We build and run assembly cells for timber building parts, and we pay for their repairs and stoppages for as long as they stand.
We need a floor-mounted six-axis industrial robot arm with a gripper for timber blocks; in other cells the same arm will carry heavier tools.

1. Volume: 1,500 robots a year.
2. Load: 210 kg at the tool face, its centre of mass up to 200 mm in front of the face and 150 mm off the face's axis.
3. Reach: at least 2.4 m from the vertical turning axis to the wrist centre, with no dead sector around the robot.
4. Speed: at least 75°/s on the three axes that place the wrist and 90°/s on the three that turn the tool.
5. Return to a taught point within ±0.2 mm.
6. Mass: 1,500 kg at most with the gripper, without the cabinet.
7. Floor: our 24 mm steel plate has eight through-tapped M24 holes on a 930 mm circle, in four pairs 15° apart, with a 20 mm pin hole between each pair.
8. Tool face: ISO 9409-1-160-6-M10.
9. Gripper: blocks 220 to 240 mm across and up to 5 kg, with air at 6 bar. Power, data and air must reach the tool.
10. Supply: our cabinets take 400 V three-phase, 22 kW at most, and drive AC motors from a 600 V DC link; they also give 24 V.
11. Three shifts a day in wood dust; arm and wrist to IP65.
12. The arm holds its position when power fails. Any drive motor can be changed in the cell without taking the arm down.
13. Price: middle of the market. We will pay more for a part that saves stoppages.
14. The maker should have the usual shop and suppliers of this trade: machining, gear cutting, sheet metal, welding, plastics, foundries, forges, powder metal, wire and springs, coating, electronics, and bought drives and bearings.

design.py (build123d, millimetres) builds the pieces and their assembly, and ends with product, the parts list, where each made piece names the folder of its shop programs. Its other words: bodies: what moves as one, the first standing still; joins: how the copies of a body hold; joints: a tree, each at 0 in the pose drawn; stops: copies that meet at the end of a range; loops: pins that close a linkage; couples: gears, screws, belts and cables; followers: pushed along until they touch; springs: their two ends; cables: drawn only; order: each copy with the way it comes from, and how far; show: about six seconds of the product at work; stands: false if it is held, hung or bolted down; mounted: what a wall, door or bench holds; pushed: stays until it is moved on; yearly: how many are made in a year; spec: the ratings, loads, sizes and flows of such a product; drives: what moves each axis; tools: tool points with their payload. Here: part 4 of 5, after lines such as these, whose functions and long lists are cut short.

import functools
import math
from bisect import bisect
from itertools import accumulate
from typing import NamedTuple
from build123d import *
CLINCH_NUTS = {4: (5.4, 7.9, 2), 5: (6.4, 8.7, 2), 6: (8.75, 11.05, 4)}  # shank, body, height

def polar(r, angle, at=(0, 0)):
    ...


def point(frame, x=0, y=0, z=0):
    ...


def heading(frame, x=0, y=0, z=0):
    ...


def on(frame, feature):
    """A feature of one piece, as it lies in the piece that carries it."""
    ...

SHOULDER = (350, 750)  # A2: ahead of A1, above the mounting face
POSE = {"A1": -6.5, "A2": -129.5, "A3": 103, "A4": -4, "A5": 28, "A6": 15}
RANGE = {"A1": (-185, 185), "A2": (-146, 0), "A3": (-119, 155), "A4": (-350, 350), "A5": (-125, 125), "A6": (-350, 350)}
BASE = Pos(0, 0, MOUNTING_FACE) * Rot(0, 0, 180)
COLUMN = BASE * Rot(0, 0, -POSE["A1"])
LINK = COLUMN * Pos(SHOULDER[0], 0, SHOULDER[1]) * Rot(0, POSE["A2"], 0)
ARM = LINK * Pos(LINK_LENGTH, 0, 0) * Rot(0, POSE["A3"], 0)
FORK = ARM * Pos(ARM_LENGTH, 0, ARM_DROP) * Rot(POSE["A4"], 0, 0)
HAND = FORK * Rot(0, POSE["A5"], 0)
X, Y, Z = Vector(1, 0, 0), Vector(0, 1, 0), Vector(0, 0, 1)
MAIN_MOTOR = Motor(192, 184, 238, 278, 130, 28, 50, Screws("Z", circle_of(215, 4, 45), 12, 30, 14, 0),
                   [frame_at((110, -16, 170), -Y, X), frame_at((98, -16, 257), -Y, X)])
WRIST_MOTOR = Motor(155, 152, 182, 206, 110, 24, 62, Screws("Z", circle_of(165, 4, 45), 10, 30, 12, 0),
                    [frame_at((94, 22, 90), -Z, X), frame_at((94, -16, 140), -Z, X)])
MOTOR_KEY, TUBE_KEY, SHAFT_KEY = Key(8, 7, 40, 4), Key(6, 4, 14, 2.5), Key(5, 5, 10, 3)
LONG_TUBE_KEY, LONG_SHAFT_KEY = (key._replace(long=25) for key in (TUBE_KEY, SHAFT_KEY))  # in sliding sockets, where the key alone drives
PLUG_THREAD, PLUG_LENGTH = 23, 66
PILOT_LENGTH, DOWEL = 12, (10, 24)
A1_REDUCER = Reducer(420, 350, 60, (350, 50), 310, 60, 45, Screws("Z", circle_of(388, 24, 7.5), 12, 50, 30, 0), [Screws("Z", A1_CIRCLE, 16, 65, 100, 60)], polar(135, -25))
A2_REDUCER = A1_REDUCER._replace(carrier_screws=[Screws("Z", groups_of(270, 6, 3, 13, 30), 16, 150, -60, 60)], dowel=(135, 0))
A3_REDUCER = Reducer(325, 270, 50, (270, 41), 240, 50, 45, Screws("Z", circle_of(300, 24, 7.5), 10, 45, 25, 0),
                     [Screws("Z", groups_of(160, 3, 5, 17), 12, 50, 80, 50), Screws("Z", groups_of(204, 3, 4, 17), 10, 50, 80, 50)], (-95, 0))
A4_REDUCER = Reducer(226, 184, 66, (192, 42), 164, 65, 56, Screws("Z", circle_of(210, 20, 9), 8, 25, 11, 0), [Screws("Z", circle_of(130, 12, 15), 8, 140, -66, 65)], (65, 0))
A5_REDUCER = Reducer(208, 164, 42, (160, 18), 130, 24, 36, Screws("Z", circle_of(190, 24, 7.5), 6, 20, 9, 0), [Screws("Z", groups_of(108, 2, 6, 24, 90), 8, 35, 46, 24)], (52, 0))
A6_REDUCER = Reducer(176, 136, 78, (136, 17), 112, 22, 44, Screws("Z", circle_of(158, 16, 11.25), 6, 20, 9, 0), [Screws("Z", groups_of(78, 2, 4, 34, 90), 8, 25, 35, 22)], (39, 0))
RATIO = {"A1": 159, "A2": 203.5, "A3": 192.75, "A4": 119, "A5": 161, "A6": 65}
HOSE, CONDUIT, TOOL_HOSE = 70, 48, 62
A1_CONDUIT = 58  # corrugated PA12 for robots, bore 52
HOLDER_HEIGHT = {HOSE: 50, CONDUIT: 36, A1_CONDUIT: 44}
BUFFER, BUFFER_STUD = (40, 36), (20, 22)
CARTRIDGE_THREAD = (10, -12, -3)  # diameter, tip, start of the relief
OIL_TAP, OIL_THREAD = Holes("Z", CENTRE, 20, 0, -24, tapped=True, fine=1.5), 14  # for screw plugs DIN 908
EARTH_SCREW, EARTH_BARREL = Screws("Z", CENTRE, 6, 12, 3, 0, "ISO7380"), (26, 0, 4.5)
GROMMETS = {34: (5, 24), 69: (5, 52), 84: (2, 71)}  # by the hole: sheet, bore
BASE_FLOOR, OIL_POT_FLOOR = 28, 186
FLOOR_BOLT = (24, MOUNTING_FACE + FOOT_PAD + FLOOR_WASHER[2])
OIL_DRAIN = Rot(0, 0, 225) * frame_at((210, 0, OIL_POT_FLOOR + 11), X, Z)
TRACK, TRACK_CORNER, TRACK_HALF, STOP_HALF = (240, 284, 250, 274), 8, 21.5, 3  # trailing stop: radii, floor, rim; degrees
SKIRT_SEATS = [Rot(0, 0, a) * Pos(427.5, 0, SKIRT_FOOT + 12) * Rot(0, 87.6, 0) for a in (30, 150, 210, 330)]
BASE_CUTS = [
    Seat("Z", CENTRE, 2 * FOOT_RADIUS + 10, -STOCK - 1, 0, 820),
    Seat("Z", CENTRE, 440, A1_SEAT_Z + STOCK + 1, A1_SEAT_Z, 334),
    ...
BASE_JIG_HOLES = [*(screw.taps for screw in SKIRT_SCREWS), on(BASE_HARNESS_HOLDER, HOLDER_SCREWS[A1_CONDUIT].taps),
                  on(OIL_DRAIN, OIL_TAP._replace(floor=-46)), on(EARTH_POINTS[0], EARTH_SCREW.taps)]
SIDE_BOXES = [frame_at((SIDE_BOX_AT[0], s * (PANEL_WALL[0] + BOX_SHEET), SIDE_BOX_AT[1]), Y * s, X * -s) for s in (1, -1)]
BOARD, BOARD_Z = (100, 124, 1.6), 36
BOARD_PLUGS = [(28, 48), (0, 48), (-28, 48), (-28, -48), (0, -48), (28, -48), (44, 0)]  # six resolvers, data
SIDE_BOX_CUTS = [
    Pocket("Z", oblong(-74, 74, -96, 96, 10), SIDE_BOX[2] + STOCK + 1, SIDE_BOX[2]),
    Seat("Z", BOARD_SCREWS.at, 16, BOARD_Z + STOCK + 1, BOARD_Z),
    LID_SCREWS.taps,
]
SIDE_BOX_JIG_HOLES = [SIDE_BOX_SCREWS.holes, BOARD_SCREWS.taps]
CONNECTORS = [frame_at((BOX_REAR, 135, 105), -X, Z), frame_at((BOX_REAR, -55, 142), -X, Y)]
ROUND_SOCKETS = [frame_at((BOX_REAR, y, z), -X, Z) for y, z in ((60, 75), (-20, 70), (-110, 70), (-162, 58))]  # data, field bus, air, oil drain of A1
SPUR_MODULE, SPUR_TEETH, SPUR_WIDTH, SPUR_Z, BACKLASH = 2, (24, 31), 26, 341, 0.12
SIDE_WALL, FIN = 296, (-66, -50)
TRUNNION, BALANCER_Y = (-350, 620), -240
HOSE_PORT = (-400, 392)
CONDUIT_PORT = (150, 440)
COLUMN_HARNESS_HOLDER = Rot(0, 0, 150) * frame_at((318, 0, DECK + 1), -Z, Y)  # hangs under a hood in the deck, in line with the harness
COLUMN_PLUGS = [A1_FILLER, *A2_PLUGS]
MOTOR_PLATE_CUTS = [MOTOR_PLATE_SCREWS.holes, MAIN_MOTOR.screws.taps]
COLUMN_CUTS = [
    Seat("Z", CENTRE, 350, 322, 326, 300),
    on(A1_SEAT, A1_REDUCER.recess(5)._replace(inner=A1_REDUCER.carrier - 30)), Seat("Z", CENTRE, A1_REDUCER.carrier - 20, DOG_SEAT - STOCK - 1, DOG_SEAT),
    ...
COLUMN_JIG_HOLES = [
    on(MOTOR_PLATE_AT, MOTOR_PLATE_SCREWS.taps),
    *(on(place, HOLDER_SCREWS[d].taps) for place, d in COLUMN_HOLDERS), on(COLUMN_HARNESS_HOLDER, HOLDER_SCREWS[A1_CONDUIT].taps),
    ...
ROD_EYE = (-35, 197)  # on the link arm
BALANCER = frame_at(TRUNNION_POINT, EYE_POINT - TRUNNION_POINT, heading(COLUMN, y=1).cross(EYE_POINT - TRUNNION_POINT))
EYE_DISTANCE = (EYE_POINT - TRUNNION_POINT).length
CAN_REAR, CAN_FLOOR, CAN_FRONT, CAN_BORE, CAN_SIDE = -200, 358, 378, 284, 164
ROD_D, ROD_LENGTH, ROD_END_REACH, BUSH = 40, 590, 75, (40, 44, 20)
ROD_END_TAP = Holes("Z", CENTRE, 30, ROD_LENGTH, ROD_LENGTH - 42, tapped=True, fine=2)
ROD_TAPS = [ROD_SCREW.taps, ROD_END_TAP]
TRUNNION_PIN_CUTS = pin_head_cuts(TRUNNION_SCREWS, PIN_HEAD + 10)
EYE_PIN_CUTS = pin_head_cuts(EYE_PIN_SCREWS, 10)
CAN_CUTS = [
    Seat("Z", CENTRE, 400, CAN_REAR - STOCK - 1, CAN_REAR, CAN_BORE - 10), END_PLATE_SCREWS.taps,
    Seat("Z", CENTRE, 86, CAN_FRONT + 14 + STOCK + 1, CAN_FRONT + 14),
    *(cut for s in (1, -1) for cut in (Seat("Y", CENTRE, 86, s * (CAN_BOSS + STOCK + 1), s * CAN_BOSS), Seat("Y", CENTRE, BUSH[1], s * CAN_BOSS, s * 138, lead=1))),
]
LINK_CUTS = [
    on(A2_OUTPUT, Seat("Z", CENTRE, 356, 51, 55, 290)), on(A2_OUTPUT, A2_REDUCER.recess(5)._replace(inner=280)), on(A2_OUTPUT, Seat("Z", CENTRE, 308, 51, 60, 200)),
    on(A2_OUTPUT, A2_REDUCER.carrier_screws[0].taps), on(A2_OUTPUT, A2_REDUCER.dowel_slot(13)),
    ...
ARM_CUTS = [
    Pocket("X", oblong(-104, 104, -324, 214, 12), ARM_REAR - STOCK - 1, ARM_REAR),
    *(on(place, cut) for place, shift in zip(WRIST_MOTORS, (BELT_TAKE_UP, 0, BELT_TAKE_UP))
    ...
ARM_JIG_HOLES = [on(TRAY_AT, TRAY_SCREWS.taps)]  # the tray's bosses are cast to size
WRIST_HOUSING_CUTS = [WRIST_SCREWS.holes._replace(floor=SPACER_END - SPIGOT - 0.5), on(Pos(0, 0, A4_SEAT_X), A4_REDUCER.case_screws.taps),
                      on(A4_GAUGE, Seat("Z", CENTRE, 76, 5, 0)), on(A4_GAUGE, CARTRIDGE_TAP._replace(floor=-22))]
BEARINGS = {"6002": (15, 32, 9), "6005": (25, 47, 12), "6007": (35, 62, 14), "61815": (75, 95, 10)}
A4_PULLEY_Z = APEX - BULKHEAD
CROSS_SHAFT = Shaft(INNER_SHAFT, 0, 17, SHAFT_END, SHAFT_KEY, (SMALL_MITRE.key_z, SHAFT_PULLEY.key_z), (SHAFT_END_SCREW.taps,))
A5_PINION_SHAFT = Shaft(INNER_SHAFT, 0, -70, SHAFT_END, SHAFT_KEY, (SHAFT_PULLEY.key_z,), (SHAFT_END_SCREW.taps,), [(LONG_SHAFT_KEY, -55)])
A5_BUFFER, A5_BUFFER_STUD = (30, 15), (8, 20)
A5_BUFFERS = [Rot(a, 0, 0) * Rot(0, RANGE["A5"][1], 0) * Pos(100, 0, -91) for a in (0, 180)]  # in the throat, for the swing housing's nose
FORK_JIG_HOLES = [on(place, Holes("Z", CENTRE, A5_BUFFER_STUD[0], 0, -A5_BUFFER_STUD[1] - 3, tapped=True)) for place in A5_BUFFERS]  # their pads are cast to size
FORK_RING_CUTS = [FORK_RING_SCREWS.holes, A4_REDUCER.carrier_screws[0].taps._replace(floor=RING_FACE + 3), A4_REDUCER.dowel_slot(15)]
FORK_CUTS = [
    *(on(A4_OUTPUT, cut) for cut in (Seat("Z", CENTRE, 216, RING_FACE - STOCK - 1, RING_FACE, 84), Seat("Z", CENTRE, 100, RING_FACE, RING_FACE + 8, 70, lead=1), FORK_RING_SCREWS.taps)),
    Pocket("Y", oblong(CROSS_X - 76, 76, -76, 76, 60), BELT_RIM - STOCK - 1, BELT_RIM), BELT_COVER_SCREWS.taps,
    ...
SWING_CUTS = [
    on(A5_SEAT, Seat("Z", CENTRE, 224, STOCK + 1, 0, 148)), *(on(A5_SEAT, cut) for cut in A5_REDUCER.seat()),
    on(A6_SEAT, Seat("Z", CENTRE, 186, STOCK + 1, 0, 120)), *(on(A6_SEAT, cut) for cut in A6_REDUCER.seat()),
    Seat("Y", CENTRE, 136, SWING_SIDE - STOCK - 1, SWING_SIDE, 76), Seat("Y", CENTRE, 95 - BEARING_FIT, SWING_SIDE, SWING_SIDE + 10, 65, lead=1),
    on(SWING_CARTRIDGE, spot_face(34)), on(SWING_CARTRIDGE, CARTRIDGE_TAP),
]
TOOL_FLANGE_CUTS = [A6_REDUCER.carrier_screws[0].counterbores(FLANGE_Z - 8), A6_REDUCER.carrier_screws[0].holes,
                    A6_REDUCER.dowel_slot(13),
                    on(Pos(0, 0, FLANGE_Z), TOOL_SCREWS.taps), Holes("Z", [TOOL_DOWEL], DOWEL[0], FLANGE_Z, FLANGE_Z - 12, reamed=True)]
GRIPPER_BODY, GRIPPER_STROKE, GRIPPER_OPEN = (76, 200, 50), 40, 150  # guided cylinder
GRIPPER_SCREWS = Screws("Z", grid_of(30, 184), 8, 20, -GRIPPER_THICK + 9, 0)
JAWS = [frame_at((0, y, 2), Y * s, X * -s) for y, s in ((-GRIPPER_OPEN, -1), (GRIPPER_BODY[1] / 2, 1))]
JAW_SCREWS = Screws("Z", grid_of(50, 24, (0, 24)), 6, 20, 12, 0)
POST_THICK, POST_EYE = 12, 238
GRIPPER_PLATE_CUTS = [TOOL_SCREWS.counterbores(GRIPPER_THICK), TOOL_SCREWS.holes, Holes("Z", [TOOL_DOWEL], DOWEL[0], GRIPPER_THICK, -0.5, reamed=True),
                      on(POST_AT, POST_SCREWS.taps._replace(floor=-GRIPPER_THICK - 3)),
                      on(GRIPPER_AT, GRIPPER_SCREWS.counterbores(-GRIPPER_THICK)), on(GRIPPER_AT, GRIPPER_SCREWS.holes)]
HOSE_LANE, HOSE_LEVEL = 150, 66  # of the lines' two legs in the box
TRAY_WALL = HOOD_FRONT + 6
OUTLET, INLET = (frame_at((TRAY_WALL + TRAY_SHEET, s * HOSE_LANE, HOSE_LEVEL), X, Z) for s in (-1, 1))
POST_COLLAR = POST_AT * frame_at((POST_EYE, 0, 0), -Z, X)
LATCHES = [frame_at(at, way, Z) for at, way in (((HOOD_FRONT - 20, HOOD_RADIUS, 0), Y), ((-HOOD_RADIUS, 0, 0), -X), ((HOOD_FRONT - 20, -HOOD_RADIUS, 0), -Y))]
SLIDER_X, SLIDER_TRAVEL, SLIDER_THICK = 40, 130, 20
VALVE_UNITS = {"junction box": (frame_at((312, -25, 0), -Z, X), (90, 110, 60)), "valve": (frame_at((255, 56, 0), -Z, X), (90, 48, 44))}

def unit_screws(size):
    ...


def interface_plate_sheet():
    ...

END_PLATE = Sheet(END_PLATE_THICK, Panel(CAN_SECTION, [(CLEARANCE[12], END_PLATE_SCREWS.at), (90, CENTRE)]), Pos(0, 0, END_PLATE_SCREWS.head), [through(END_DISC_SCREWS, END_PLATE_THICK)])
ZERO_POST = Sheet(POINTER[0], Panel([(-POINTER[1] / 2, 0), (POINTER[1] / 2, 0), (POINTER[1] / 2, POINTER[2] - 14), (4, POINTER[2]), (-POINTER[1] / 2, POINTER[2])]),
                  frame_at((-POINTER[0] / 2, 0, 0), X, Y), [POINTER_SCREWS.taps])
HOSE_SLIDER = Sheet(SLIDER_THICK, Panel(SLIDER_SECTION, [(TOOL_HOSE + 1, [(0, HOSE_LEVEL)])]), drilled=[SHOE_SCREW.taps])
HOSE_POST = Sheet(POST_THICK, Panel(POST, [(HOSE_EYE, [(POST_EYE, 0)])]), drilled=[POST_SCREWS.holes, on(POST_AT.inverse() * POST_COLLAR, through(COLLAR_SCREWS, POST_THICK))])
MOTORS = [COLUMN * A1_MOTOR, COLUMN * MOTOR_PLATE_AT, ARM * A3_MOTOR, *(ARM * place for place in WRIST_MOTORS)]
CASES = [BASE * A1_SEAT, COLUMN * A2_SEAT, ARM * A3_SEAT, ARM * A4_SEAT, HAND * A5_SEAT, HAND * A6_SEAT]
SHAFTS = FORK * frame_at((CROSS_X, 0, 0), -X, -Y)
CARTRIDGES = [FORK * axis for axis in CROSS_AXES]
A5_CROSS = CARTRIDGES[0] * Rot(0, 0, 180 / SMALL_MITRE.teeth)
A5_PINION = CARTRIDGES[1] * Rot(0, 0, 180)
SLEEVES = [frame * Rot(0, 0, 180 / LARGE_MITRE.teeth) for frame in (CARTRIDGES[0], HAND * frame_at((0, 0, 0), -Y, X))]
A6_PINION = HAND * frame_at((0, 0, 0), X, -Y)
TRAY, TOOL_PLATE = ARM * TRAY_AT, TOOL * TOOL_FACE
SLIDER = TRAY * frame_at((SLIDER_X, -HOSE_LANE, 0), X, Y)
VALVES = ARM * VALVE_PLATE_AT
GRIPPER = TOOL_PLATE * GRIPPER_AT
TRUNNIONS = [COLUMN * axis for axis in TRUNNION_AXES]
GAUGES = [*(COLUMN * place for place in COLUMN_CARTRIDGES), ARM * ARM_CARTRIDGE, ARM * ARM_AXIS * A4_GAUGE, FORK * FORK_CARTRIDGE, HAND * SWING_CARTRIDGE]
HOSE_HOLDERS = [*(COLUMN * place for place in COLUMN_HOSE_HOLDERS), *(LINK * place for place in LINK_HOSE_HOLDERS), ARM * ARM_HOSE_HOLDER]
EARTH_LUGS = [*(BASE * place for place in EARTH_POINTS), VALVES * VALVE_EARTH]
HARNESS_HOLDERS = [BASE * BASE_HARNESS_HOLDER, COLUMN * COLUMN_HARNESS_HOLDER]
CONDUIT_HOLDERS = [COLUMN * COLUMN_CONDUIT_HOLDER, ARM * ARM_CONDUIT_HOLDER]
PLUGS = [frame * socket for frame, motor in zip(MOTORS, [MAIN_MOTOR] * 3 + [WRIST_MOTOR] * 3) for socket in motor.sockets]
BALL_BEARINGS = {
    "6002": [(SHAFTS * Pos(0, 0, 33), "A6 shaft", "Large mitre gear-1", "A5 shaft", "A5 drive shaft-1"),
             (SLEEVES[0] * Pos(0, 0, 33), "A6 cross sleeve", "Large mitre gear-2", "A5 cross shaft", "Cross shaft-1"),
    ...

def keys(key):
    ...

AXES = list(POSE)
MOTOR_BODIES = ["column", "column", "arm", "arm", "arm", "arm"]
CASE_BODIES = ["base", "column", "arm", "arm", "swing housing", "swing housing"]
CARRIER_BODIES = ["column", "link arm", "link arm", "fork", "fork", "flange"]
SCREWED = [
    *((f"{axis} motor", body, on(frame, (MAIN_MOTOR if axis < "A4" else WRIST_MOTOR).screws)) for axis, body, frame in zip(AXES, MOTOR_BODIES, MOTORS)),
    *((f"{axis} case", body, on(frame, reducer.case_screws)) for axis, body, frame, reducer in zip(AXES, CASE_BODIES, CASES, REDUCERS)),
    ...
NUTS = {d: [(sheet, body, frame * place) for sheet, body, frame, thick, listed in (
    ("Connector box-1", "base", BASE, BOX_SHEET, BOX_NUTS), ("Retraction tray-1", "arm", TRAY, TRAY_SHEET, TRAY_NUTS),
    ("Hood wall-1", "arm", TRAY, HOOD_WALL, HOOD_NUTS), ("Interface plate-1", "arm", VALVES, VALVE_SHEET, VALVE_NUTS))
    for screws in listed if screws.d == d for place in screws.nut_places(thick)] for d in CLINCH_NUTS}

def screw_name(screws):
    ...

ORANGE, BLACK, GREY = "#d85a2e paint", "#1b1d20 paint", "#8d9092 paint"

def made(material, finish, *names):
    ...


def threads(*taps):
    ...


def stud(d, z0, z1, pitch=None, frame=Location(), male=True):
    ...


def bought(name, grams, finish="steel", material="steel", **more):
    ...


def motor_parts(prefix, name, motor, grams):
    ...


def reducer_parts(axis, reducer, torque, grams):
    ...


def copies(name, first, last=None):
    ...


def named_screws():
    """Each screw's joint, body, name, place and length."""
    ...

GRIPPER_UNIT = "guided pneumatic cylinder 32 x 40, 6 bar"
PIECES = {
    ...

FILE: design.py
    **made("mild steel S235", "zinc steel", "Stop cover", "Interface plate", "Belt washer", "Slider shoe"),
    **made("aluminium 5052-H32", BLACK, "Side box lid", "Retraction tray", "Hood wall", "Hood lid"),
    **made("aluminium 6061-T6", "aluminium", "Gripper plate", "Gripper jaw", "Hose post"),
    **made("aluminium 6061-T6", BLACK, "Wrist cap"),
    **made("ductile iron", "blackened steel", "Pressure plate"),
    **made("ductile iron", ORANGE, "Fork ring", "Column"),
    **made("steel C45", "blackened steel", "Stop block", "Stop dog", "Bearing cartridge", "Motor pulley", "A4 pulley", "A6 pulley", "Sleeve pulley", "Shaft pulley"),
    **made("steel C45", "steel", "A4 drive tube", "A6 drive tube", "A5 drive shaft"),
    **made("alloy steel 42CrMo4", "steel", "Sleeve", "Cross shaft", "A5 pinion shaft", "A6 pinion shaft"),
    **made("alloy steel 42CrMo4", "blackened steel", "Trunnion pin", "Eye pin", "Tool flange"),
    **made("hardened shaft steel", "steel", "Pull rod"),
    **made("case-hardening steel 16MnCr5", "steel", "A1 pinion", "A1 gear"),
    **made("sintered steel", "steel", "Large mitre gear", "Small mitre gear"),
    **made("free-cutting steel 11SMnPb30", "zinc steel", "Gauge cartridge"),
    **made("spring steel", "blackened steel", "Outer spring", "Inner spring", "Return spring"),
    **made("acetal (POM)", "black plastic", "Gauge cap", "Hose slider"),
    **made("FR4", "green", "Resolver board"),
    **made("aluminium A356", ORANGE, "Link arm", "Arm spacer", "Wrist housing", "Belt cover", "Swing housing", "Fork", "Arm"),
    **made("aluminium A356", BLACK, "Side box", "Motor plate", "Spring housing"),
    **motor_parts("Main motor", "AC servomotor 600 V 4.9 kW 3000 rpm, 36 N m at standstill, with 24 V brake, resolver and thermal protector", MAIN_MOTOR, (7500, 12500, 2200, 300, 6500)),
    **motor_parts("Wrist motor", "AC servomotor 600 V 2.8 kW 3000 rpm, 16 N m at standstill, with 24 V brake, resolver and thermal protector", WRIST_MOTOR, (4000, 5600, 1200, 200, 3000, 2900)),
    **reducer_parts("A1", A1_REDUCER, 7000, (25000, 55000, 2000)),
    **reducer_parts("A2", A2_REDUCER, 7000, (25000, 55000, 1400)),
    **reducer_parts("A3", A3_REDUCER, 4900, (12000, 30000, 2900)),
    **reducer_parts("A4", A4_REDUCER, 1300, (4500, 14000, 1500)),
    **reducer_parts("A5", A5_REDUCER, 1200, (3400, 5900, 400)),
    **reducer_parts("A6", A6_REDUCER, 600, (2500, 6000, 900)),
    **{f"Bearing {size} {ring}": bought(f"deep-groove ball bearing {size}-2RS", grams / 2) for size, grams in zip(BEARINGS, (30, 80, 150, 150)) for ring in ("outer", "inner")},
    **{f"O-ring {bore}": bought(f"O-ring {bore} x 3 FKM", bore / 25, "black rubber", "rubber FKM") for bore in (345, 265, 179, 159, 131)},
    **{screw_name(screws): {"bought": f"{screws.standard} M{screws.d}x{screws.length}"} for _, _, screws in SCREWED},
    **{f"Clinch nut M{d}": {"bought": f"CLINCH M{d}"} for d in CLINCH_NUTS},
    **{f"Grommet {hole}": bought(f"rubber grommet for a hole of {hole} x {sheet}", hole / 3, "black rubber", "rubber NBR") for hole, (sheet, _) in GROMMETS.items()},
    "Dowel": {"bought": f"ISO2338 {DOWEL[0]}x{DOWEL[1]}"},
    "Floor bolt": {"bought": f"ISO4017 M{FLOOR_BOLT[0]}x{FLOOR_BOLT[1]}"},
    "Floor washer": {"bought": f"ISO7089 M{FLOOR_BOLT[0]}"},
    "Key 6x4": bought("parallel key DIN 6885 6 x 4 x 14", 2.5),
    "Key 5x5": bought("parallel key DIN 6885 5 x 5 x 10", 2),
    "Key 6x4x25": bought("parallel key DIN 6885 6 x 4 x 25", 4.5),
    "Key 5x5x25": bought("parallel key DIN 6885 5 x 5 x 25", 4.7),
    "Circlip": bought("circlip, retaining ring DIN 471 15 x 1", 0.7, "blackened steel", "spring steel", flexible=True),
    "Arm belt": bought("toothed belt HTD 576-8M-20", 70, "black rubber", "rubber CR"),
    "Fork belt": bought("toothed belt HTD 600-8M-15, selected for length to 0.05 at the centres", 55, "black rubber", "rubber CR"),
    "Shaft seal": bought("radial shaft seal 45 x 62 x 8 FKM", 20, "black rubber", "rubber FKM"),
    "Plain bush": bought("wrapped plain bush 40 x 44 x 20, PTFE lined", 40, "bronze", "phosphor bronze"),
    "Steady bush": bought("wrapped plain bush 15 x 17 x 15, PTFE lined", 6, "bronze", "phosphor bronze"),
    "Rod bellows": bought("rod bellows 40 x 76", 60, "black rubber", "rubber NBR"),
    "Rod end": bought("rod end 30, M30x2, with spacers and lock nut", 1100, threads=[stud(ROD_END_TAP.d, -ROD_END_REACH, -ROD_END_REACH - 36, ROD_END_TAP.pitch)]),
    "Buffer": bought("polyurethane stop buffer 40 x 36 on a steel core, M20", 180, "black plastic", threads=[stud(BUFFER_STUD[0], 0, -BUFFER_STUD[1])]),
    "Wrist buffer": bought("polyurethane stop buffer 30 x 15, 95 Shore A, on a steel plate, M8", 30, "black plastic", threads=[stud(A5_BUFFER_STUD[0], 0, -A5_BUFFER_STUD[1])]),
    "Dog buffer": bought("polyurethane buffer ring 70 x 45 x 36, 95 Shore A", 100, "black plastic", "polyurethane"),
    "Oil screw": bought("magnetic oil screw M20x1.5 with sealing ring", 40, "zinc steel", threads=[stud(OIL_TAP.d, 0, -OIL_THREAD, OIL_TAP.pitch)]),
    "Hose nipple": bought("push-on hose nipple M20x1.5 with sealing ring", 70, "zinc steel", threads=[stud(OIL_TAP.d, 0, -OIL_THREAD, OIL_TAP.pitch)]),
    "Quick coupling": bought("flanged self-sealing quick coupling NW 7.2, 16 bar", 150, "nickel", "brass C360"),
    "Skirt sleeve": bought("flanged compression limiter for M6", 5, "blackened steel"),
    "Earth lug": bought("earth ring terminal 10 mm2 with contact washers", 8, "nickel", "copper"),
    "Motor plug": bought("keyed round plug M23, 630 V 30 A", 130, "nickel", "zinc", threads=[stud(PLUG_THREAD, 0, 11, 1, male=False)]),
    "Heavy connector": bought("heavy rectangular connector size 24B, 690 V 80 A", 650, GREY, "aluminium"),
    "Round connector": bought("keyed round panel connector M23 with plug", 170, "nickel", "zinc"),
    "Terminal block": bought("plug-in terminal block, six motors with brakes, 690 V 76 A", 450, "grey plastic", "PA6"),
    # The holders open in two halves and catch in the corrugations; each is drawn shut and smooth
    "Hose holder": bought("conduit holder NW 70", 170, "black plastic", "PA6"),
    "Harness holder": bought("conduit holder NW 52", 140, "black plastic", "PA6"),
    "Conduit holder": bought("conduit holder NW 48", 120, "black plastic", "PA6"),
    "Hose collar": bought("flanged conduit collar with trumpet NW 62", 260, "#2b2b2d plastic", "PA6"),
    "Hood clip": bought("toggle clip, stainless", 70, "stainless steel"),
    "Junction box": bought("field bus junction box 24 V 4 A", 700, GREY, "aluminium", threads=threads(unit_screws(VALVE_UNITS["junction box"][1]).taps)),
    "Solenoid valve": bought("5/2 solenoid valve 24 V 2 W", 350, BLACK, "aluminium", threads=threads(unit_screws(VALVE_UNITS["valve"][1]).taps)),
    "Gripper cylinder": bought(GRIPPER_UNIT, 1700, "aluminium", "aluminium", threads=threads(GRIPPER_SCREWS.taps, on(JAWS[1], JAW_SCREWS.taps))),
    "Gripper slide": bought(GRIPPER_UNIT, 500, threads=threads(on(JAWS[0], JAW_SCREWS.taps))),
}

for tapped_piece, its_cuts in {
    "Base": BASE_CUTS + BASE_JIG_HOLES, "Column": COLUMN_CUTS + COLUMN_JIG_HOLES, "Link arm": LINK_CUTS, "Arm": ARM_CUTS + ARM_JIG_HOLES, "Wrist housing": WRIST_HOUSING_CUTS,
    "Fork": FORK_CUTS + FORK_JIG_HOLES, "Fork ring": FORK_RING_CUTS, "Swing housing": SWING_CUTS, "Tool flange": TOOL_FLANGE_CUTS, "Spring housing": CAN_CUTS,
    "Side box": SIDE_BOX_CUTS + SIDE_BOX_JIG_HOLES, "Motor plate": MOTOR_PLATE_CUTS, "Pull rod": ROD_TAPS, "Gripper plate": GRIPPER_PLATE_CUTS, "End plate": END_PLATE.drilled, "Hose post": HOSE_POST.drilled,
    "Zero post": ZERO_POST.drilled, "Interface plate": interface_plate_sheet().drilled, "Hose slider": HOSE_SLIDER.drilled, "Trunnion pin": TRUNNION_PIN_CUTS, "Eye pin": EYE_PIN_CUTS,
    "Cross shaft": CROSS_SHAFT.taps, "A5 pinion shaft": A5_PINION_SHAFT.taps,
}.items():
    PIECES[tapped_piece]["threads"] = threads(*its_cuts)
PIECES["Gauge cartridge"]["threads"] = [stud(CARTRIDGE_THREAD[0], CARTRIDGE_THREAD[2], CARTRIDGE_THREAD[1])]


def motor_copies(k):
    """The parts of motor k that stand still."""
    return [f"{'Main' if k < 3 else 'Wrist'} motor {part}-{k % 3 + 1}" for part in ("housing", "stator", "brake", "resolver")]


def bearing(size, k):
    return [f"Bearing {size} outer-{k}", f"Bearing {size} inner-{k}"]


ROTORS = [*copies("Main motor rotor", 3), "Wrist motor rotor-1", "Wrist motor hollow rotor-1", "Wrist motor rotor-2"]
O_RINGS = ["O-ring 345-1", "O-ring 345-2", "O-ring 265-1", "O-ring 179-1", "O-ring 159-1", "O-ring 131-1"]
BODIES = {
    "base": ["Base-1", *copies("Floor washer", 8), *copies("Floor bolt", 8), *copies("Skirt half", 2), *copies("Skirt sleeve", 4), "Stop cover-1",
             "Connector box-1", "Zero post-1", *copies("Side box", 2), *copies("Side box lid", 2), "Resolver board-1",
             "Terminal block-1", *copies("Heavy connector", 2), *copies("Round connector", 2), *copies("Quick coupling", 2), "Hose nipple-1", *copies("Earth lug", 2), "Harness holder-1"],
    "stop block": ["Stop block-1"],
    "column": ["Column-1", "Stop dog-1", "Dog buffer-1", "Rear cover-1", "Motor plate-1", *copies("Trunnion pin", 2), *copies("Buffer", 2), *copies("Gauge cartridge", 2), *copies("Oil screw", 3),
               *copies("Hose holder", 2), "Harness holder-2", "Grommet 84-1", "Conduit holder-1", *copies("Motor plug", 4)],
    "A1 rotor": [ROTORS[0], "A1 pinion-1"],
    "A1 input": ["A1 reducer input-1", "A1 gear-1"],
    "A2 input": [ROTORS[1], "A2 reducer input-1"],
    "spring housing": ["Spring housing-1", "End plate-1", "End disc-1", *copies("Plain bush", 4), "Rod bellows-1", "Outer spring-1", "Inner spring-1"],
    "spring rod": ["Pull rod-1", "Pressure plate-1", "Rod end-1"],
    "link arm": ["Link arm-1", "Eye pin-1", *copies("Hose holder", 3, 4)],
    "arm": ["Arm-1", "Shaft seal-1", "Arm spacer-1", "Wrist housing-1", *copies("Arm belt", 2), *copies("Buffer", 3, 4), *copies("Gauge cartridge", 3, 4), "Gauge cap-1", "Oil screw-4",
            "Hose holder-5", "Conduit holder-2", *copies("Motor plug", 5, 12), "Retraction tray-1", "Hood wall-1", "Hood lid-1", *copies("Hood clip", 3), "Return spring-1", "Hose collar-1",
            "Interface plate-1", "Junction box-1", "Solenoid valve-1", "Heavy connector-3", "Earth lug-3", "Grommet 69-1", *copies("Grommet 34", 2)],
    "hose slider": ["Hose slider-1", "Slider shoe-1"],
    "A3 input": [ROTORS[2], "A3 reducer input-1"],
    "A4 rotor": [ROTORS[3], "Motor pulley-1"],
    "A4 shaft": ["A4 drive tube-1", "A4 pulley-1", "A4 reducer input-1"],
    "fork": ["Fork-1", "Fork ring-1", "Belt cover-1", "Wrist cap-1", *copies("Bearing cartridge", 2), *copies("Fork belt", 2), *copies("Wrist buffer", 2), "Gauge cartridge-5", "Oil screw-5"],
    "A5 shaft": ["A5 drive shaft-1", ROTORS[4], "Small mitre gear-1"],
    "A5 cross shaft": ["Cross shaft-1", "Small mitre gear-2", "Shaft pulley-1", "Belt washer-1"],
    "A5 input": ["A5 pinion shaft-1", "Shaft pulley-2", "Belt washer-2", "Circlip-1", "A5 reducer input-1"],
    "swing housing": ["Swing housing-1", "Gauge cartridge-6"],
    "A6 rotor": [ROTORS[5], "Motor pulley-2"],
    "A6 shaft": ["A6 drive tube-1", "A6 pulley-1", "Large mitre gear-1", "Steady bush-1"],
    "A6 cross sleeve": ["Sleeve-1", "Large mitre gear-2", "Sleeve pulley-1"],
    "A6 wrist sleeve": ["Sleeve-2", "Large mitre gear-3", "Sleeve pulley-2"],
    "A6 input": ["A6 pinion shaft-1", "Large mitre gear-4", "A6 reducer input-1"],
    "flange": ["Tool flange-1", "Dowel-7", "Gripper plate-1", "Gripper cylinder-1", "Gripper jaw-2", "Hose post-1", "Hose collar-2"],
    "jaw": ["Gripper slide-1", "Gripper jaw-1"],
}
JOINS = [[a, b, "press"] for a, b in (
    # Keyed hubs on the shafts of motors and reducers are shrunk on warm, which spares their bearings
    ("A1 pinion-1", ROTORS[0]), ("A1 gear-1", "A1 reducer input-1"), ("Motor pulley-1", ROTORS[3]), ("Motor pulley-2", ROTORS[5]), ("A6 pinion shaft-1", "A6 reducer input-1"),
    ("A4 pulley-1", "A4 drive tube-1"), ("A6 pulley-1", "A6 drive tube-1"), *zip(copies("Sleeve pulley", 2), copies("Sleeve", 2)),
    *zip(copies("Shaft pulley", 2), ("Cross shaft-1", "A5 pinion shaft-1")),
    *zip(copies("Large mitre gear", 4), ("A6 drive tube-1", "Sleeve-1", "Sleeve-2", "A6 pinion shaft-1")), *zip(copies("Small mitre gear", 2), ("A5 drive shaft-1", "Cross shaft-1")),
    # Bushes, seal and dowels are sold with their oversize, and drawn without it
    *((bush, "Spring housing-1") for bush in copies("Plain bush", 4)), ("Steady bush-1", "A6 drive tube-1"), ("Shaft seal-1", "Arm-1"),
    *zip(copies("Dowel", 7), [*(f"{axis} reducer carrier-1" for axis in AXES), "Tool flange-1"]),
    # The bellows is stretched over its boss, and the gauge cap is pushed on by hand
    ("Rod bellows-1", "Spring housing-1"), ("Gauge cap-1", "Gauge cartridge-4"),
)] + [["Dog buffer-1", "Stop dog-1", "glue"], ["Circlip-1", "A5 pinion shaft-1", "snap"]]
for k, axis in enumerate(AXES):
    BODIES[MOTOR_BODIES[k]] += motor_copies(k)
    BODIES[CASE_BODIES[k]] += [f"{axis} reducer case-1", O_RINGS[k]]
    BODIES[CARRIER_BODIES[k]] += [f"{axis} reducer carrier-1", f"Dowel-{k + 1}"]
for size, listed in BALL_BEARINGS.items():
    for k, (_, outer_body, seat, inner_body, journal) in enumerate(listed, 1):
        for ring, body, mate in zip(bearing(size, k), (outer_body, inner_body), (seat, journal)):
            BODIES[body].append(ring)
            JOINS.append([ring, mate, "press"])  # the inner ring of the 61815 is only a push fit
for d, listed in NUTS.items():
    for k, (sheet, body, _) in enumerate(listed, 1):
        BODIES[body].append(f"Clinch nut M{d}-{k}")
        JOINS.append([f"Clinch nut M{d}-{k}", sheet, "press"])
for name, key in (("Key 6x4", TUBE_KEY), ("Key 5x5", SHAFT_KEY), ("Key 6x4x25", LONG_TUBE_KEY), ("Key 5x5x25", LONG_SHAFT_KEY)):
    for k, (_, body) in enumerate(keys(key), 1):
        BODIES[body].append(f"{name}-{k}")
for _, body, name, *_ in named_screws():
    BODIES[body].append(name)


def put(names, frame=None, way=Z, travel=100):
    step = {"put": [names] if isinstance(names, str) else names}
    return step if frame is None else {**step, "from": heading(frame, *way), "travel": travel}


def laid(names, frame, *moves):
    return {**put(names), "path": [heading(frame, *move) * move.length for move in moves]}


def screwed(joint, aside=None, lift=3):
    """The steps that drive a joint's screws, one for each direction; aside: they are brought over their holes from there."""
    steps = {}
    for name, _, copy, place, length in named_screws():
        if name == joint:
            way = tuple(round(v, 6) + 0.0 for v in heading(place, z=1))
            reach = aside(place) if callable(aside) else aside
            move = {"path": [Vector(way) * (length + lift), reach]} if aside else {"from": way, "travel": length + 2}
            steps.setdefault(repr(move), {"put": [], **move})["put"].append(copy)
    return list(steps.values())


def with_nuts(sheet):
    """A sheet piece, and the steps that press its nuts in."""
    return [put(sheet), *(put(f"Clinch nut M{d}-{k}", place, Z, 8) for d, listed in NUTS.items() for k, (owner, _, place) in enumerate(listed, 1) if owner == sheet)]


def group(name, *steps):
    return {"group": name, "steps": list(steps)}


def motor_unit(k):
    return put([*motor_copies(k), ROTORS[k]])


def reducer_unit(k):
    axis = AXES[k]
    return [put([f"{axis} reducer {part}-1" for part in ("case", "carrier", "input")]), put(O_RINGS[k], CASES[k], -Z, 100)]


def sleeve_steps(k):
    """A cartridge with its sleeve, mitre gear and pulley. An anvil backs the first bearing's inner ring while the sleeve goes in;
    the second bearing is then pressed by both rings at once, with sleeve and cartridge on a stepped anvil."""
    frame = SLEEVES[k]
    return [put(f"Bearing cartridge-{k + 1}"), put(bearing("6005", 2 * k + 2), frame, -Z, 20), put(f"Sleeve-{k + 1}", frame, Z, 90), put(bearing("6005", 2 * k + 3), frame, Z, 40),
            put(copies("Key 6x4", 2 * k + 4, 2 * k + 5), frame, X, 60), put(f"Large mitre gear-{k + 2}", frame, -Z, 30), put(f"Sleeve pulley-{k + 1}", frame, Z, 30),
            put(bearing("6002", 2 * k + 2), frame, -Z, 30), put(bearing("6002", 2 * k + 3), frame, Z, 20)]


ORDER = [
    put("Base-1"), put(copies("Floor washer", 8), BASE), put(copies("Floor bolt", 8), BASE),
    group("A1 reducer", *reducer_unit(0), put("A1 gear-1", BASE), put("Dowel-1", BASE)), put("@A1 reducer", BASE, Z, 150), *screwed("A1 case"),
    put("Stop block-1", BASE), put("Stop cover-1", BASE), *screwed("stop cover"),
    put("Hose nipple-1", BASE * OIL_DRAIN, Z, 30), put("Harness holder-1", BASE, Z, 100), *screwed("base harness"),
    group("column", put("Column-1"), put("Stop dog-1", COLUMN, -Z, 60), *screwed("dog"), put("Dog buffer-1", COLUMN, -Z, 60),
          put("Harness holder-2", COLUMN, -Z, 100), *screwed("column harness")),
    put("@column", COLUMN, Z, 150), *screwed("A1 carrier", heading(COLUMN, -1, 0, 3) * 700),
    put("Gauge cartridge-1", GAUGES[0], Z, 30), put("Gauge cartridge-2", GAUGES[1], Z, 30), *(put(name, COLUMN * place, Z, 30) for name, place in zip(copies("Oil screw", 3), COLUMN_PLUGS)),
    group("A2 reducer", *reducer_unit(1), put("Dowel-2", CASES[1])), put("@A2 reducer", CASES[1], Z, 400), *screwed("A2 case"), put(copies("Buffer", 2), CASES[1], Z, 40),
    put(["Hose holder-1", "Conduit holder-1"], COLUMN), laid("Hose holder-2", COLUMN, Z * 20, X * 300), *screwed("column holders"), *screwed("front holder", heading(COLUMN, y=-1) * 400),
    put("Link arm-1", CASES[1], Z, 400), *screwed("A2 carrier"), put("Motor plate-1", MOTORS[1], Z, 340), *screwed("motor plate"),
    {**motor_unit(1), "from": heading(MOTORS[1], z=1), "travel": 380}, *screwed("A2 motor"),
    group("A1 motor", motor_unit(0), put("A1 pinion-1", COLUMN, -Z, 40)), put("@A1 motor", COLUMN, Z, 700), *screwed("A1 motor"),
    # The springs are closed in on a press, and a spacer on the rod holds them until the eye pin is in
    group("counterbalance", put("Spring housing-1"), put("Plain bush-1", TRUNNIONS[0], Z, 30), put("Plain bush-2", TRUNNIONS[1], Z, 30),
          put("Plain bush-4", BALANCER, Z, 100), put("Plain bush-3", BALANCER, Z, 30), put(["Outer spring-1", "Inner spring-1"], BALANCER, -Z, 600),
          group("pull rod", put("Pull rod-1"), put("Pressure plate-1", BALANCER, -Z, 30), *screwed("spring plate")), put("@pull rod", BALANCER, -Z, 750),
          put("End plate-1", BALANCER, -Z), *screwed("end plate"), put("End disc-1", BALANCER, -Z), *screwed("end disc"),
          put("Rod bellows-1", BALANCER, Z, 150), put("Rod end-1", BALANCER, Z, 50)),
    put("@counterbalance", BALANCER, -Z, 800), put("Trunnion pin-1", TRUNNIONS[0], Z, 70), *screwed("trunnion 1"),
    laid("Trunnion pin-2", COLUMN, Y * 70, X * 90, Z * 400), *screwed("trunnion 2", heading(COLUMN, 10, 0, 4) * 200, lift=40),
    put("Eye pin-1", LINK, -Y, 170), *screwed("eye pin"),
    group("A3 reducer", *reducer_unit(2), put("Dowel-3", CASES[2])),
    group("arm", put("Arm-1"), put("Shaft seal-1", ARM, -Y), put(bearing("6007", 1), ARM, -X), put("@A3 reducer", ARM, -Y, 260), *screwed("A3 case"),
          put(copies("Buffer", 3, 4), ARM, -Y, 40), put("Gauge cartridge-3", GAUGES[2], Z, 30), put("Oil screw-4", ARM, Z, 30)),
    put("@arm", ARM, Y, 100), *screwed("A3 carrier"),
    {**motor_unit(2), "from": heading(MOTORS[2], z=1), "travel": 100}, *screwed("A3 motor"),
    put("Arm spacer-1", ARM, X), put("Wrist housing-1", ARM, X), *screwed("wrist housing"), put("Gauge cartridge-4", GAUGES[3], Z, 30), put("Gauge cap-1", GAUGES[3], Z, 30),
    group("A4 reducer", *reducer_unit(3), put("Dowel-4", FORK, X)),
    group("A5 reducer", *reducer_unit(4)),
    group("A6 pinion", put("A6 pinion shaft-1"), put(copies("Key 6x4", 8, 9), A6_PINION, X, 20), put("Large mitre gear-4", A6_PINION, -Z, 30)),
    group("A6 reducer", *reducer_unit(5), put("@A6 pinion", HAND, -X, 50)),
    group("swing housing", put("Swing housing-1"), put(bearing("61815", 1), HAND, -Y, 30), put("@A5 reducer", HAND, Y), *screwed("A5 case"),
          put("@A6 reducer", HAND, X, 180), *screwed("A6 case"), put("Dowel-6", HAND, X, 60), put("Tool flange-1", HAND, X), *screwed("A6 carrier"), put("Gauge cartridge-6", GAUGES[5], Z, 30)),
    group("cross drive", *sleeve_steps(0), group("cross shaft", put("Cross shaft-1"), put("Key 5x5-2", A5_CROSS, X, 20), put("Small mitre gear-2", A5_CROSS, -Z, 30)),
          put("@cross shaft", A5_CROSS, -Z, 150), put("Key 5x5-3", A5_CROSS, X, 60)),
    group("wrist drive", *sleeve_steps(1), put("A5 pinion shaft-1", A5_PINION, -Z, 150), put("Circlip-1", A5_PINION, -Z, 110),
          put(["Key 5x5x25-2", "Key 5x5-4"], A5_PINION, X, 60)),
    group("A5 shaft", put("A5 drive shaft-1"), put(bearing("6002", 1), SHAFTS, -Z, 30), put("Key 5x5-1", SHAFTS, X, 20), put("Small mitre gear-1", SHAFTS, -Z, 30)),
    # A tubular anvil reaches the rear bearing's inner ring through the empty front seat. The front bearing is then pressed by both rings at once, with tube and fork ring backed.
    group("shafts", put("Fork ring-1"), put(bearing("6005", 7), SHAFTS, Z, 20), put("A6 drive tube-1", SHAFTS, Z, 100), put(bearing("6005", 1), SHAFTS, -Z, 40), put("Key 6x4-2", SHAFTS, X, 100),
          put("Large mitre gear-1", SHAFTS, -Z, 30), put("Steady bush-1", SHAFTS, Z, 540), put("@A5 shaft", SHAFTS, -Z, 1150)),
    group("A4 shaft", put("A4 drive tube-1"), put("Key 6x4x25-1", SHAFTS, X, 20)),
    group("wrist", put("Fork-1"), put("@shafts", FORK, -X, 100), *screwed("fork ring"), put("@A4 reducer", FORK, -X, 1100), *screwed("A4 carrier"), put("@A4 shaft", FORK, -X, 950),
          *(put(name, FORK * place, Z, 30) for name, place in zip(copies("Wrist buffer", 2), A5_BUFFERS)), put("@swing housing", FORK, X, 260),
          put("@cross drive", FORK, -Y, 150), *screwed("cartridge 1"), put("@wrist drive", FORK, -Y, 230), *screwed("cartridge 2"),
          put("Dowel-5", FORK, Y, 70), *screwed("A5 carrier"), put("Wrist cap-1", FORK, Y), *screwed("cap"),
          put("Fork belt-1", FORK, -Y, 60), put(copies("Shaft pulley", 2), FORK, -Y, 40), put("Fork belt-2", FORK, -Y, 60), put(copies("Belt washer", 2), FORK, -Y, 20), *screwed("shaft ends"),
          put("Belt cover-1", FORK, -Y), *screwed("belt cover"),
          put("Gauge cartridge-5", FORK, Y, 40), put("Oil screw-5", FORK, Z, 30)),
    put("@wrist", ARM, X, 1000), *screwed("A4 case", lambda place: place.position - point(CASES[3], z=A4_REDUCER.case_screws.head)),
    laid("Key 6x4-1", SHAFTS, X * 8, Z * 120), put("A4 pulley-1", SHAFTS, Z, 120), put(bearing("6005", 6), SHAFTS, Z, 100), {"put": ["Arm belt-1"], "in_place": "threaded"},
    laid("Key 6x4-3", SHAFTS, X * 8, Z * 100), put("A6 pulley-1", SHAFTS, Z, 100), put("Key 5x5x25-1", SHAFTS, X, 120), {"put": ["Arm belt-2"], "in_place": "threaded"},
    group("A4 motor", motor_unit(3), put("Motor pulley-1", ARM, X)), put("@A4 motor", ARM, -X), *screwed("A4 motor"),
    group("A6 motor", motor_unit(5), put("Motor pulley-2", ARM, X)), put("@A6 motor", ARM, -X), *screwed("A6 motor"),
    {**motor_unit(4), "from": heading(ARM, x=-1), "travel": 280}, *screwed("A5 motor"),
    *({**put(name), "path": [heading(place, z=1) * 14, heading(MOTORS[k // 2], z=1) * 400]} if k < 4 else put(name, place, Z, 14)
      for k, (name, place) in enumerate(zip(copies("Motor plug", 12), PLUGS))),
    group("rear cover", put("Rear cover-1"), put("Grommet 84-1", COLUMN, Y, 20)), put("@rear cover", COLUMN, -X, 130), *screwed("rear cover"),
    put("Skirt half-1", BASE, Y, 500), put("Skirt half-2", BASE, -Y, 500), *(put(name, BASE * seat, Z, 10) for name, seat in zip(copies("Skirt sleeve", 4), SKIRT_SEATS)), *screwed("skirt"),
    put("Earth lug-1", BASE, -X), *screwed("earth 1"),
    group("connector box", *with_nuts("Connector box-1"), put("Zero post-1", BASE), *screwed("zero post", heading(BASE, x=1) * 200),
          put("Earth lug-2", BASE, X), *screwed("earth 2", heading(BASE, x=1) * 200)),
    put("@connector box", BASE, -X), *screwed("connector box"),
    *(put(name, BASE * place) for name, place in zip(copies("Side box", 2), SIDE_BOXES)), *screwed("side boxes"),
    *(put(name, BASE * place) for name, place in zip(("Resolver board-1", "Terminal block-1"), SIDE_BOXES)), *screwed("boards"),
    *(put(name, BASE * place) for name, place in zip(copies("Side box lid", 2), SIDE_BOXES)), *screwed("lids"),
    put([*copies("Heavy connector", 2), *copies("Round connector", 2), *copies("Quick coupling", 2)], BASE, -X), *screwed("connectors"),
    put(copies("Hose holder", 3, 4), LINK, -Y), *screwed("link holders"), put(["Hose holder-5", "Conduit holder-2"], ARM), *screwed("arm holders"),
    group("interface plate", *with_nuts("Interface plate-1"), put(copies("Grommet 34", 2), VALVES, Z, 20), put("Earth lug-3", VALVES), *screwed("earth 3"),
          put(["Junction box-1", "Solenoid valve-1"], VALVES, -Z), *screwed("valves"), put("Heavy connector-3", VALVES), *screwed("tool connector")),
    put("@interface plate", ARM, Y, 300), *screwed("valve plate"),
    group("tray", *with_nuts("Retraction tray-1"), put("Hose slider-1", TRAY), put("Slider shoe-1", TRAY, -Z), *screwed("shoe"), put("Grommet 69-1", TRAY, X, 20)),
    put("@tray", TRAY), *screwed("tray"), put("Return spring-1", TRAY, Z, 150), put("Hose collar-1", TRAY, X, 30), *screwed("outlet"),
    group("hood wall", *with_nuts("Hood wall-1")), put("@hood wall", TRAY, Z, 160),
    *(put(name, TRAY * place, Z, 30) for name, place in zip(copies("Hood clip", 3), LATCHES)), *screwed("latches"), put("Hood lid-1", TRAY), *screwed("hood lid"),
    group("gripper plate", put("Gripper plate-1"), put("Hose post-1", TOOL_PLATE), *screwed("post"), put("Hose collar-2", TOOL_PLATE, -Z), *screwed("post collar")),
    put("Dowel-7", TOOL_PLATE), put("@gripper plate", TOOL_PLATE, Z, 150), *screwed("gripper plate"),
    put(["Gripper cylinder-1", "Gripper slide-1"], GRIPPER), *screwed("gripper", heading(GRIPPER, -1, 0, -6) * 60),
    *(put(name, GRIPPER * place) for name, place in zip(copies("Gripper jaw", 2), JAWS)), *screwed("jaws"),
]


def hinge(name, parent, child, frame, axis, **more):
    return {"name": name, "type": "hinge", "on": parent, "moves": child, "at": frame.position, "axis": heading(frame, *axis), **more}


def slide(name, parent, child, frame, axis, ends, **more):
    return {**hinge(name, parent, child, frame, axis, range=ends, **more), "type": "slide"}


def rod_travel(a2):
    """How far the pull rod stands out at that angle of A2, from where it is drawn."""
    eye = point(Pos(SHOULDER[0], 0, SHOULDER[1]) * Rot(0, a2, 0), ROD_EYE[0], 0, ROD_EYE[1])
    return math.dist((eye.X, eye.Z), TRUNNION) - EYE_DISTANCE


LINKS = ["base", "column", "link arm", "arm", "fork", "swing housing", "flange"]
# The ranges are the bare robot's. With this gripper and its hose the controller must narrow those of A4 to A6
JOINTS = [
    *(hinge(axis, *LINKS[k:k + 2], CASES[k], Z * sense, range=[end - POSE[axis] for end in RANGE[axis]]) for k, (axis, sense) in enumerate(zip(AXES, (-1, -1, -1, 1, 1, 1)))),
    hinge("trailing stop", "base", "stop block", CASES[0], -Z, range=[STOP_HALF - TRACK_HALF, TRACK_HALF - STOP_HALF]),
    hinge("counterbalance", "column", "spring housing", BALANCER, Y),
    slide("pull rod", "spring housing", "spring rod", BALANCER * Pos(0, 0, CAN_FRONT), Z, [rod_travel(-90) - 1, rod_travel(0) + 1]),
    *(hinge(body, parent, body, frame, Z) for body, parent, frame in (
        ("A1 rotor", "column", MOTORS[0]), ("A1 input", "column", CASES[0]), ("A2 input", "column", MOTORS[1]), ("A3 input", "arm", MOTORS[2]),
        ("A4 rotor", "arm", MOTORS[3]), ("A4 shaft", "arm", SHAFTS * Pos(0, 0, A4_PULLEY_Z)), ("A6 rotor", "arm", MOTORS[5]),
        ("A5 shaft", "fork", SHAFTS), ("A5 cross shaft", "fork", CARTRIDGES[0]), ("A5 input", "swing housing", CARTRIDGES[1]),
        ("A6 shaft", "fork", SHAFTS), ("A6 cross sleeve", "fork", CARTRIDGES[0]), ("A6 wrist sleeve", "swing housing", CARTRIDGES[1]), ("A6 input", "swing housing", A6_PINION))),
    slide("hose return", "arm", "hose slider", SLIDER, Z, [0, SLIDER_TRAVEL]),
    slide("grip", "flange", "jaw", GRIPPER, Y, [0, GRIPPER_STROKE]),
]
# Each train is given with the other axes at rest. In truth A4 also turns the trains of A5 and A6, and A5 that of A6; the controller cancels this
COUPLES = [
    *({"follows": follower, "drive": axis, "ratio": RATIO[axis], "between": [f"{axis} reducer input-1", f"{axis} reducer carrier-1"], "unit": True}
      for axis, follower in zip(AXES, ("A1 input", "A2 input", "A3 input", "A4 shaft", "A5 input", "A6 input"))),
    {"follows": "A1 rotor", "drive": "A1 input", "ratio": -SPUR_TEETH[1] / SPUR_TEETH[0], "between": ["A1 pinion-1", "A1 gear-1"]},
    {"follows": "A4 rotor", "drive": "A4 shaft", "between": ["Motor pulley-1", "A4 pulley-1"], "belt": "Arm belt-1"},
    {"follows": "A5 cross shaft", "drive": "A5 input", "between": ["Shaft pulley-1", "Shaft pulley-2"], "belt": "Fork belt-2"},
    {"follows": "A5 shaft", "drive": "A5 cross shaft", "ratio": -1, "between": ["Small mitre gear-1", "Small mitre gear-2"]},
    {"follows": "A6 wrist sleeve", "drive": "A6 input", "ratio": -1, "between": ["Large mitre gear-3", "Large mitre gear-4"]},
    {"follows": "A6 cross sleeve", "drive": "A6 wrist sleeve", "between": ["Sleeve pulley-1", "Sleeve pulley-2"], "belt": "Fork belt-1"},
    {"follows": "A6 shaft", "drive": "A6 cross sleeve", "ratio": -1, "between": ["Large mitre gear-1", "Large mitre gear-2"]},
    {"follows": "A6 rotor", "drive": "A6 shaft", "between": ["Motor pulley-2", "A6 pulley-1"], "belt": "Arm belt-2"},
]
# Rated and peak torque, speed: the motor's through its ratio at 80%, or the reducer's limit where that is lower
RATINGS = [(5800, 17500, 86), (5800, 17500, 84), (4900, 12250, 84), (1300, 2600, 100), (1200, 2400, 110), (600, 1200, 184)]


# ================================================================ CABLES
# A run is a list of stations: body, point, direction.

FRAMES = {"base": BASE, "column": COLUMN, "link arm": LINK, "arm": ARM, "flange": TOOL_PLATE}
POWER_LEAD, RESOLVER_LEAD, TOOL_LEAD, BUS_LEAD, EARTH_LEAD, AIR_LINE, OIL_LINE = 12, 7, 18, 8, 6, 10, 16
# Diameters and widths of the bought wear rings, and of the grip rings that lie behind slider and post. They are drawn as part of the hose that carries them
PROTECTOR_RING, GRIP_RING = [(90, 16), (78, 36)], (80, 16)
BLUE, GREEN_YELLOW = "#1f7fb5 plastic", "#9bb52a plastic"


def run(body, *rows):
    """Stations from rows (x, y, z, and the direction) in the link's own frame."""
    return [[body, point(FRAMES[body], *row[:3]), heading(FRAMES[body], *row[3:])] for row in rows]


def station(body, frame, at=(0, 0, 0), way=Z):
    return [[body, point(frame, *at), heading(frame, *way)]]


def held(body, holder, d, sense=1):
    return station(body, holder, (0, 0, HOLDER_HEIGHT[d]), X * sense)


def round_a1(body, r, z, sense, *angles):
    return run(body, *((*polar(r, a), z, *polar(1, a + 90 * sense), 0) for a in angles))


def beside(stations, r, angle):
    """A run at r from another, without twist; the angle counts from straight up at its start."""
    side, before, shifted = Z, stations[0][2], []
    for body, at, way in stations:
        side = side - (before + way) * (side.dot(way) / (1 + before.dot(way)))
        up, across = polar(r, angle)
        shifted.append([body, at + side * up + way.cross(side) * across, before := way])
    return shifted


def cable(d, stations, finish="black rubber"):
    return {"d": d, "finish": finish, "through": stations}


# The harness lies round the foot's rim in a corrugated conduit, doubles back and runs along under the column's deck. Its bight rolls as A1 turns,
# sprung between floor and deck. A holder grips each end in line with its run. All its leads and the air line are of the grade for energy chains
LOWER_TRACK, UPPER_TRACK = (384, BASE_FLOOR + HOLDER_HEIGHT[A1_CONDUIT]), (327, COLUMN_HARNESS_HOLDER.position.Z - HOLDER_HEIGHT[A1_CONDUIT])  # radius, height
BIGHT_RADIUS = math.dist(LOWER_TRACK, UPPER_TRACK) / 2
BIGHT_AT = 15 - POSE["A1"] * UPPER_TRACK[0] / (LOWER_TRACK[0] + UPPER_TRACK[0])  # where it leaves the lower track


def bight(turn):
    """The point so many degrees along the bight, a half circle that is wrapped on the cone through both tracks."""
    (wide, low), (narrow, high) = LOWER_TRACK, UPPER_TRACK
    lean = (wide - narrow) / (2 * BIGHT_RADIUS)
    along, across = polar(BIGHT_RADIUS, turn, (wide / lean - BIGHT_RADIUS, 0))
    r = lean * math.hypot(along, across)
    return Vector(*polar(r, BIGHT_AT - math.degrees(math.atan2(across, along)) / lean), low + (high - low) * (wide - r) / (wide - narrow))


A1_LOOP = [*held("base", HARNESS_HOLDERS[0], A1_CONDUIT, -1), *round_a1("base", *LOWER_TRACK, -1, 95, 70, 45),
           *(s for turn in range(0, 181, 15) for s in station("base" if turn < 90 else "column", BASE, bight(turn), bight(turn + 1) - bight(turn - 1))),
           *round_a1("column", *UPPER_TRACK, 1, 40, 65, 90, 115), *held("column", HARNESS_HOLDERS[1], A1_CONDUIT)]
HARNESS = [*run("base", (-455, 0, 70, 1, 0, 0), (-400, 8, 70, 10, 3, 0)), *A1_LOOP, *run("column", (-322, 54, 378, -1, -10, 9), (-328, 22, 450, 0, 0, 1))]
# Each lead's place in the harness, as radius and angle: power and resolver of A1 to A6, then the tool's lines. The thin leads lie on the inside of the bight.
MOTOR_LANES = [(19, 171), (17, 358), (19, 315), (22, 16), (19, 210), (9, 206), (7, 336), (21, 37), (6, 123), (21, 84), (19, 114), (22, 143)]
TOOL_LANE, BUS_LANE, AIR_LANE, EARTH_LANE = (16, 262), (21, 61), (12, 47), (22, 342)
TO_WELL = run("column", (-302, 39, 516, 5, 3, 5), (-260, 87, 544, 4, 8, 1))
WELL = run("column", (-130, 190, 460, 10, 6, -1), (40, 215, 440, 1, 0, 0), (150, 105, 440, 0, -1, 0))

CONDUIT_RUN = [*run("column", (CONDUIT_PORT[0], -20, CONDUIT_PORT[1], 0, -1, 0)), *held("column", CONDUIT_HOLDERS[0], CONDUIT, -1),
               *run("column", (300, -320, 450, 10, 0, 2), (425, -310, 600, 0, 0.5, 10)),
               *run("link arm", (-30, -299, -10, 1, 0, 0), (200, -297, -10, 10, 0.5, 0), (600, -255, 0, 1, 0, 0), (1060, -246, 0, 1, 0, 0), (1180, -266, 0, 10, -4, 0)),
               *run("arm", (40, -330, 70, 4, -3, 9), (170, -290, 175, 6, 8, 1)), *held("arm", CONDUIT_HOLDERS[1], CONDUIT),
               *run("arm", (60, 135, 150, -10, 0.5, 0.5), (-135, 140, 20, -1, 0, -10))]
HOSE_RUN = [*run("column", (HOSE_PORT[0], SIDE_WALL - 25, HOSE_PORT[1], 0, 1, 0), (-215, 490, 385, 10, 1, 0)), *held("column", HOSE_HOLDERS[0], HOSE, -1),
            *round_a1("column", 442, 392, -1, 46), *held("column", HOSE_HOLDERS[1], HOSE, -1), *run("column", (452, -220, 400, 0, -10, 1.5), (420, -425, 640, -3.5, -0.5, 10)),
            *held("link arm", HOSE_HOLDERS[2], HOSE), *run("link arm", (560, -392, 30, 10, 0.5, 0)), *held("link arm", HOSE_HOLDERS[3], HOSE),
            *run("arm", (75, -425, 30, 5, -2, 8), (290, -320, 130, 6, 8, 0)), *held("arm", HOSE_HOLDERS[4], HOSE), *run("arm", (345, 50, 122, 0, 1, 0))]
BOX_LOOP = [s for at, way in (((TRAY_WALL + 10, HOSE_LANE), -X), ((-20, HOSE_LANE), -X), ((-20 - HOSE_LANE, 0), -Y)) for s in station("arm", TRAY, (*at, HOSE_LEVEL), way)]
PROTECTORS = run("arm", (725, -178, 40, 10, -3.5, -3), (950, -222, 48, 10, -0.5, 3), (1075, -215, 92, 10, 1.5, 3.4), (1195, -185, 130, 10, 3, 2.6))
TOOL_HOSE_RUN = [*station("hose slider", TRAY, (SLIDER_X - 20, -HOSE_LANE, HOSE_LEVEL), X), *station("arm", TRAY * OUTLET, (0, 0, 70)),
                 *PROTECTORS, *(s for z in (70, -POST_THICK - GRIP_RING[1] - 2) for s in station("flange", TOOL_PLATE * POST_COLLAR, (0, 0, z), -Z))]
# From the end of harness or conduit to each plug: power, resolver
TAILS = [run("column", (-228, 182, 560, 5, 9, 1), (-150, 205, 563, 10, -4, 0)), run("column", (-203, 182, 590, 5, 8, 4), (-135, 205, 635, 10, -4, 4)),
         run("column", (-120, 215, 500, 10, 3, 1), (130, 172, 590, 10, -1, 1)), run("column", (-120, 230, 520, 10, 3, 1), (130, 172, 625, 10, 0, 0), (205, 200, 635, 6, 8, 0)),
         run("arm", (-150, 210, -170, 0, 10, -3)), run("arm", (-160, 250, -230, 0, 10, -2)),
         run("arm", (-165, 112, -45, -10, -3, 0), (-170, 135, 50, 3, 0, 10)), run("arm", (-170, 125, -60, -10, 0, 0), (-205, 112, 40, -1, -1, 10)),
         [], [], run("arm", (-135, 115, -170, 0, -2, -10)), run("arm", (-165, 120, -150, -2, -2, -10))]
TO_HOSE = run("column", (-335, 46, 510, -2, 7, 7), (-353, 104, 535, -3, 10, 0), (-371, 158, 514, -3, 7, -6), (-383, 186, 463, -1, 2, -10), (-393, 214, 413, -2, 7, -6))


def motor_lead(k):
    """Lead k, from the terminal block or the resolver board to its plug."""
    motor, resolver = divmod(k, 2)
    box = BASE * SIDE_BOXES[1 - resolver]
    if resolver:
        plug = Vector(BOARD_PLUGS[motor])
        port = plug.normalized() * 4
        start = [*station("base", box, plug + Z * (BOARD_Z + 4)), *station("base", box, (plug + port) / 2 + Z * (BOARD_Z + 30), -plug), *station("base", box, port + Z * (BOARD_Z + 4), -Z)]
    else:
        port = Vector(polar(17, 60 * motor))
        start = station("base", box, port + Z * BOARD_Z, -Z)
    trunk = beside(HARNESS + TO_WELL, *MOTOR_LANES[k]) + (beside(WELL + CONDUIT_RUN, 15 if resolver else 8.6, 45 * k + 25) if motor > 1 else [])
    return cable(RESOLVER_LEAD if resolver else POWER_LEAD,
                 [*start, *station("base", box, port - Z * 110, -Z), *trunk, *TAILS[k], *station(MOTOR_BODIES[motor], PLUGS[k], (0, 0, PLUG_LENGTH), -Z)])


def to_the_arm(lane):
    """With the harness, and on through the hose."""
    return beside(HARNESS + TO_HOSE + HOSE_RUN, *lane)


def supply_line(socket, depth, lane):
    return [*station("base", BASE * socket, (0, 0, -depth), -Z), *to_the_arm(lane)]


def tool_line(angle):
    return beside(BOX_LOOP + TOOL_HOSE_RUN, 13, angle)


CABLES = [
    *map(motor_lead, range(len(PLUGS))),
    cable(A1_CONDUIT, A1_LOOP), cable(CONDUIT, CONDUIT_RUN), cable(HOSE, HOSE_RUN), cable(TOOL_HOSE, TOOL_HOSE_RUN),
    *(cable(d, [[body, at + way * s * wide / 2, way] for s in (-1, 1)], "#2b2b2d plastic") for body, at, way in PROTECTORS for d, wide in PROTECTOR_RING),
    *(cable(GRIP_RING[0], [s for k in (0, 1) for s in station(body, frame, (0, 0, -k * GRIP_RING[1]), -Z)], "black plastic")
      for body, frame in (("hose slider", SLIDER * Pos(0, HOSE_LEVEL)), ("flange", TOOL_PLATE * POST_COLLAR * Pos(0, 0, -POST_THICK)))),
    cable(20, [*station("base", BASE * CONNECTORS[1], way=-Z), *(s for z in (-60, BOARD_Z) for s in station("base", BASE * SIDE_BOXES[1], (0, 0, z)))]),
    cable(RESOLVER_LEAD, [*station("base", BASE * ROUND_SOCKETS[0], (0, 0, -12), -Z), *(s for at, way in (
        ((-6, 0, -70), Z), ((-6, 0, BOARD_Z + 4), Z), ((19, 0, BOARD_Z + 29), X), ((*BOARD_PLUGS[6], BOARD_Z + 4), -Z)) for s in station("base", BASE * SIDE_BOXES[0], at, way))]),
    cable(BUS_LEAD, [*supply_line(ROUND_SOCKETS[1], 12, BUS_LANE), *run("arm", (325, 214, 84, 0, 1, 0))]),
    cable(BUS_LEAD, run("arm", (255, 314, 88, -1, 0, 0), (220, 325, 30, 0, 0, -1))),
    # On to the tool; with the timber gripper its capped plug is tied to the post
    cable(BUS_LEAD, [*run("arm", (220, 345, 30, 0, 0, 1), (265, 345, 155, 5, 0, 8), (335, 285, 240, 0, -10, 3)), *tool_line(0),
                     *run("flange", (325, -25, 110, -5, -4, 0), (300, -45, 27, 0, 0, -1))]),
    cable(5, run("arm", (190, 300, 5, -1, 0, 0), (168, 292, 30, 0, -3, 10), (206, 285, 56, 1, 0, 0))),
    *(cable(EARTH_LEAD, [*station("base", BASE * CONNECTORS[1], (x, 0, 0), -Z), *station("base", lug, EARTH_BARREL, -X)], GREEN_YELLOW) for x, lug in zip((30, -30), EARTH_LUGS)),
    cable(EARTH_LEAD, [*station("base", EARTH_LUGS[0], EARTH_BARREL, X), *run("base", (-505, -45, 100, -1, 8, -5)), *to_the_arm(EARTH_LANE),
                       *run("arm", (305, 130, 85, -4, 3, -8)), *station("arm", EARTH_LUGS[2], EARTH_BARREL, -X)], GREEN_YELLOW),
    cable(OIL_LINE, [*station("base", BASE * OIL_DRAIN, (0, 0, 30)), *run("base", (-235, -200, 140, -4, 0, -10), (-370, -78, 64, -10, 3, 0), (-490, -72, 60, -1, 0, 0)),
                     *station("base", BASE * ROUND_SOCKETS[3], (0, 0, -12))]),
    cable(TOOL_LEAD, [*supply_line(CONNECTORS[0], 0, TOOL_LANE), *run("arm", (385, 215, 10, 0, 6, -8), (275, 290, -110, -1, 0, 0), (190, 290, -110, -1, 0, 0), (125, 310, -65, 0, 4, 10),
                                                                (190, 330, -25, 1, 0, 0))], BLUE),
    cable(POWER_LEAD, [*run("arm", (190, 340, 12, -1, 0, 0), (150, 335, 65, 1, 0, 10), (265, 325, 140, 1, 0, 0), (335, 280, 182, 0, -7, 7)),
                       *tool_line(180), *run("flange", (262, 0, 100, -10, 0, 0), (60, 0, 45, -1, 0, 0), (-40, 0, 40, -1, 0, 0))], BLUE),
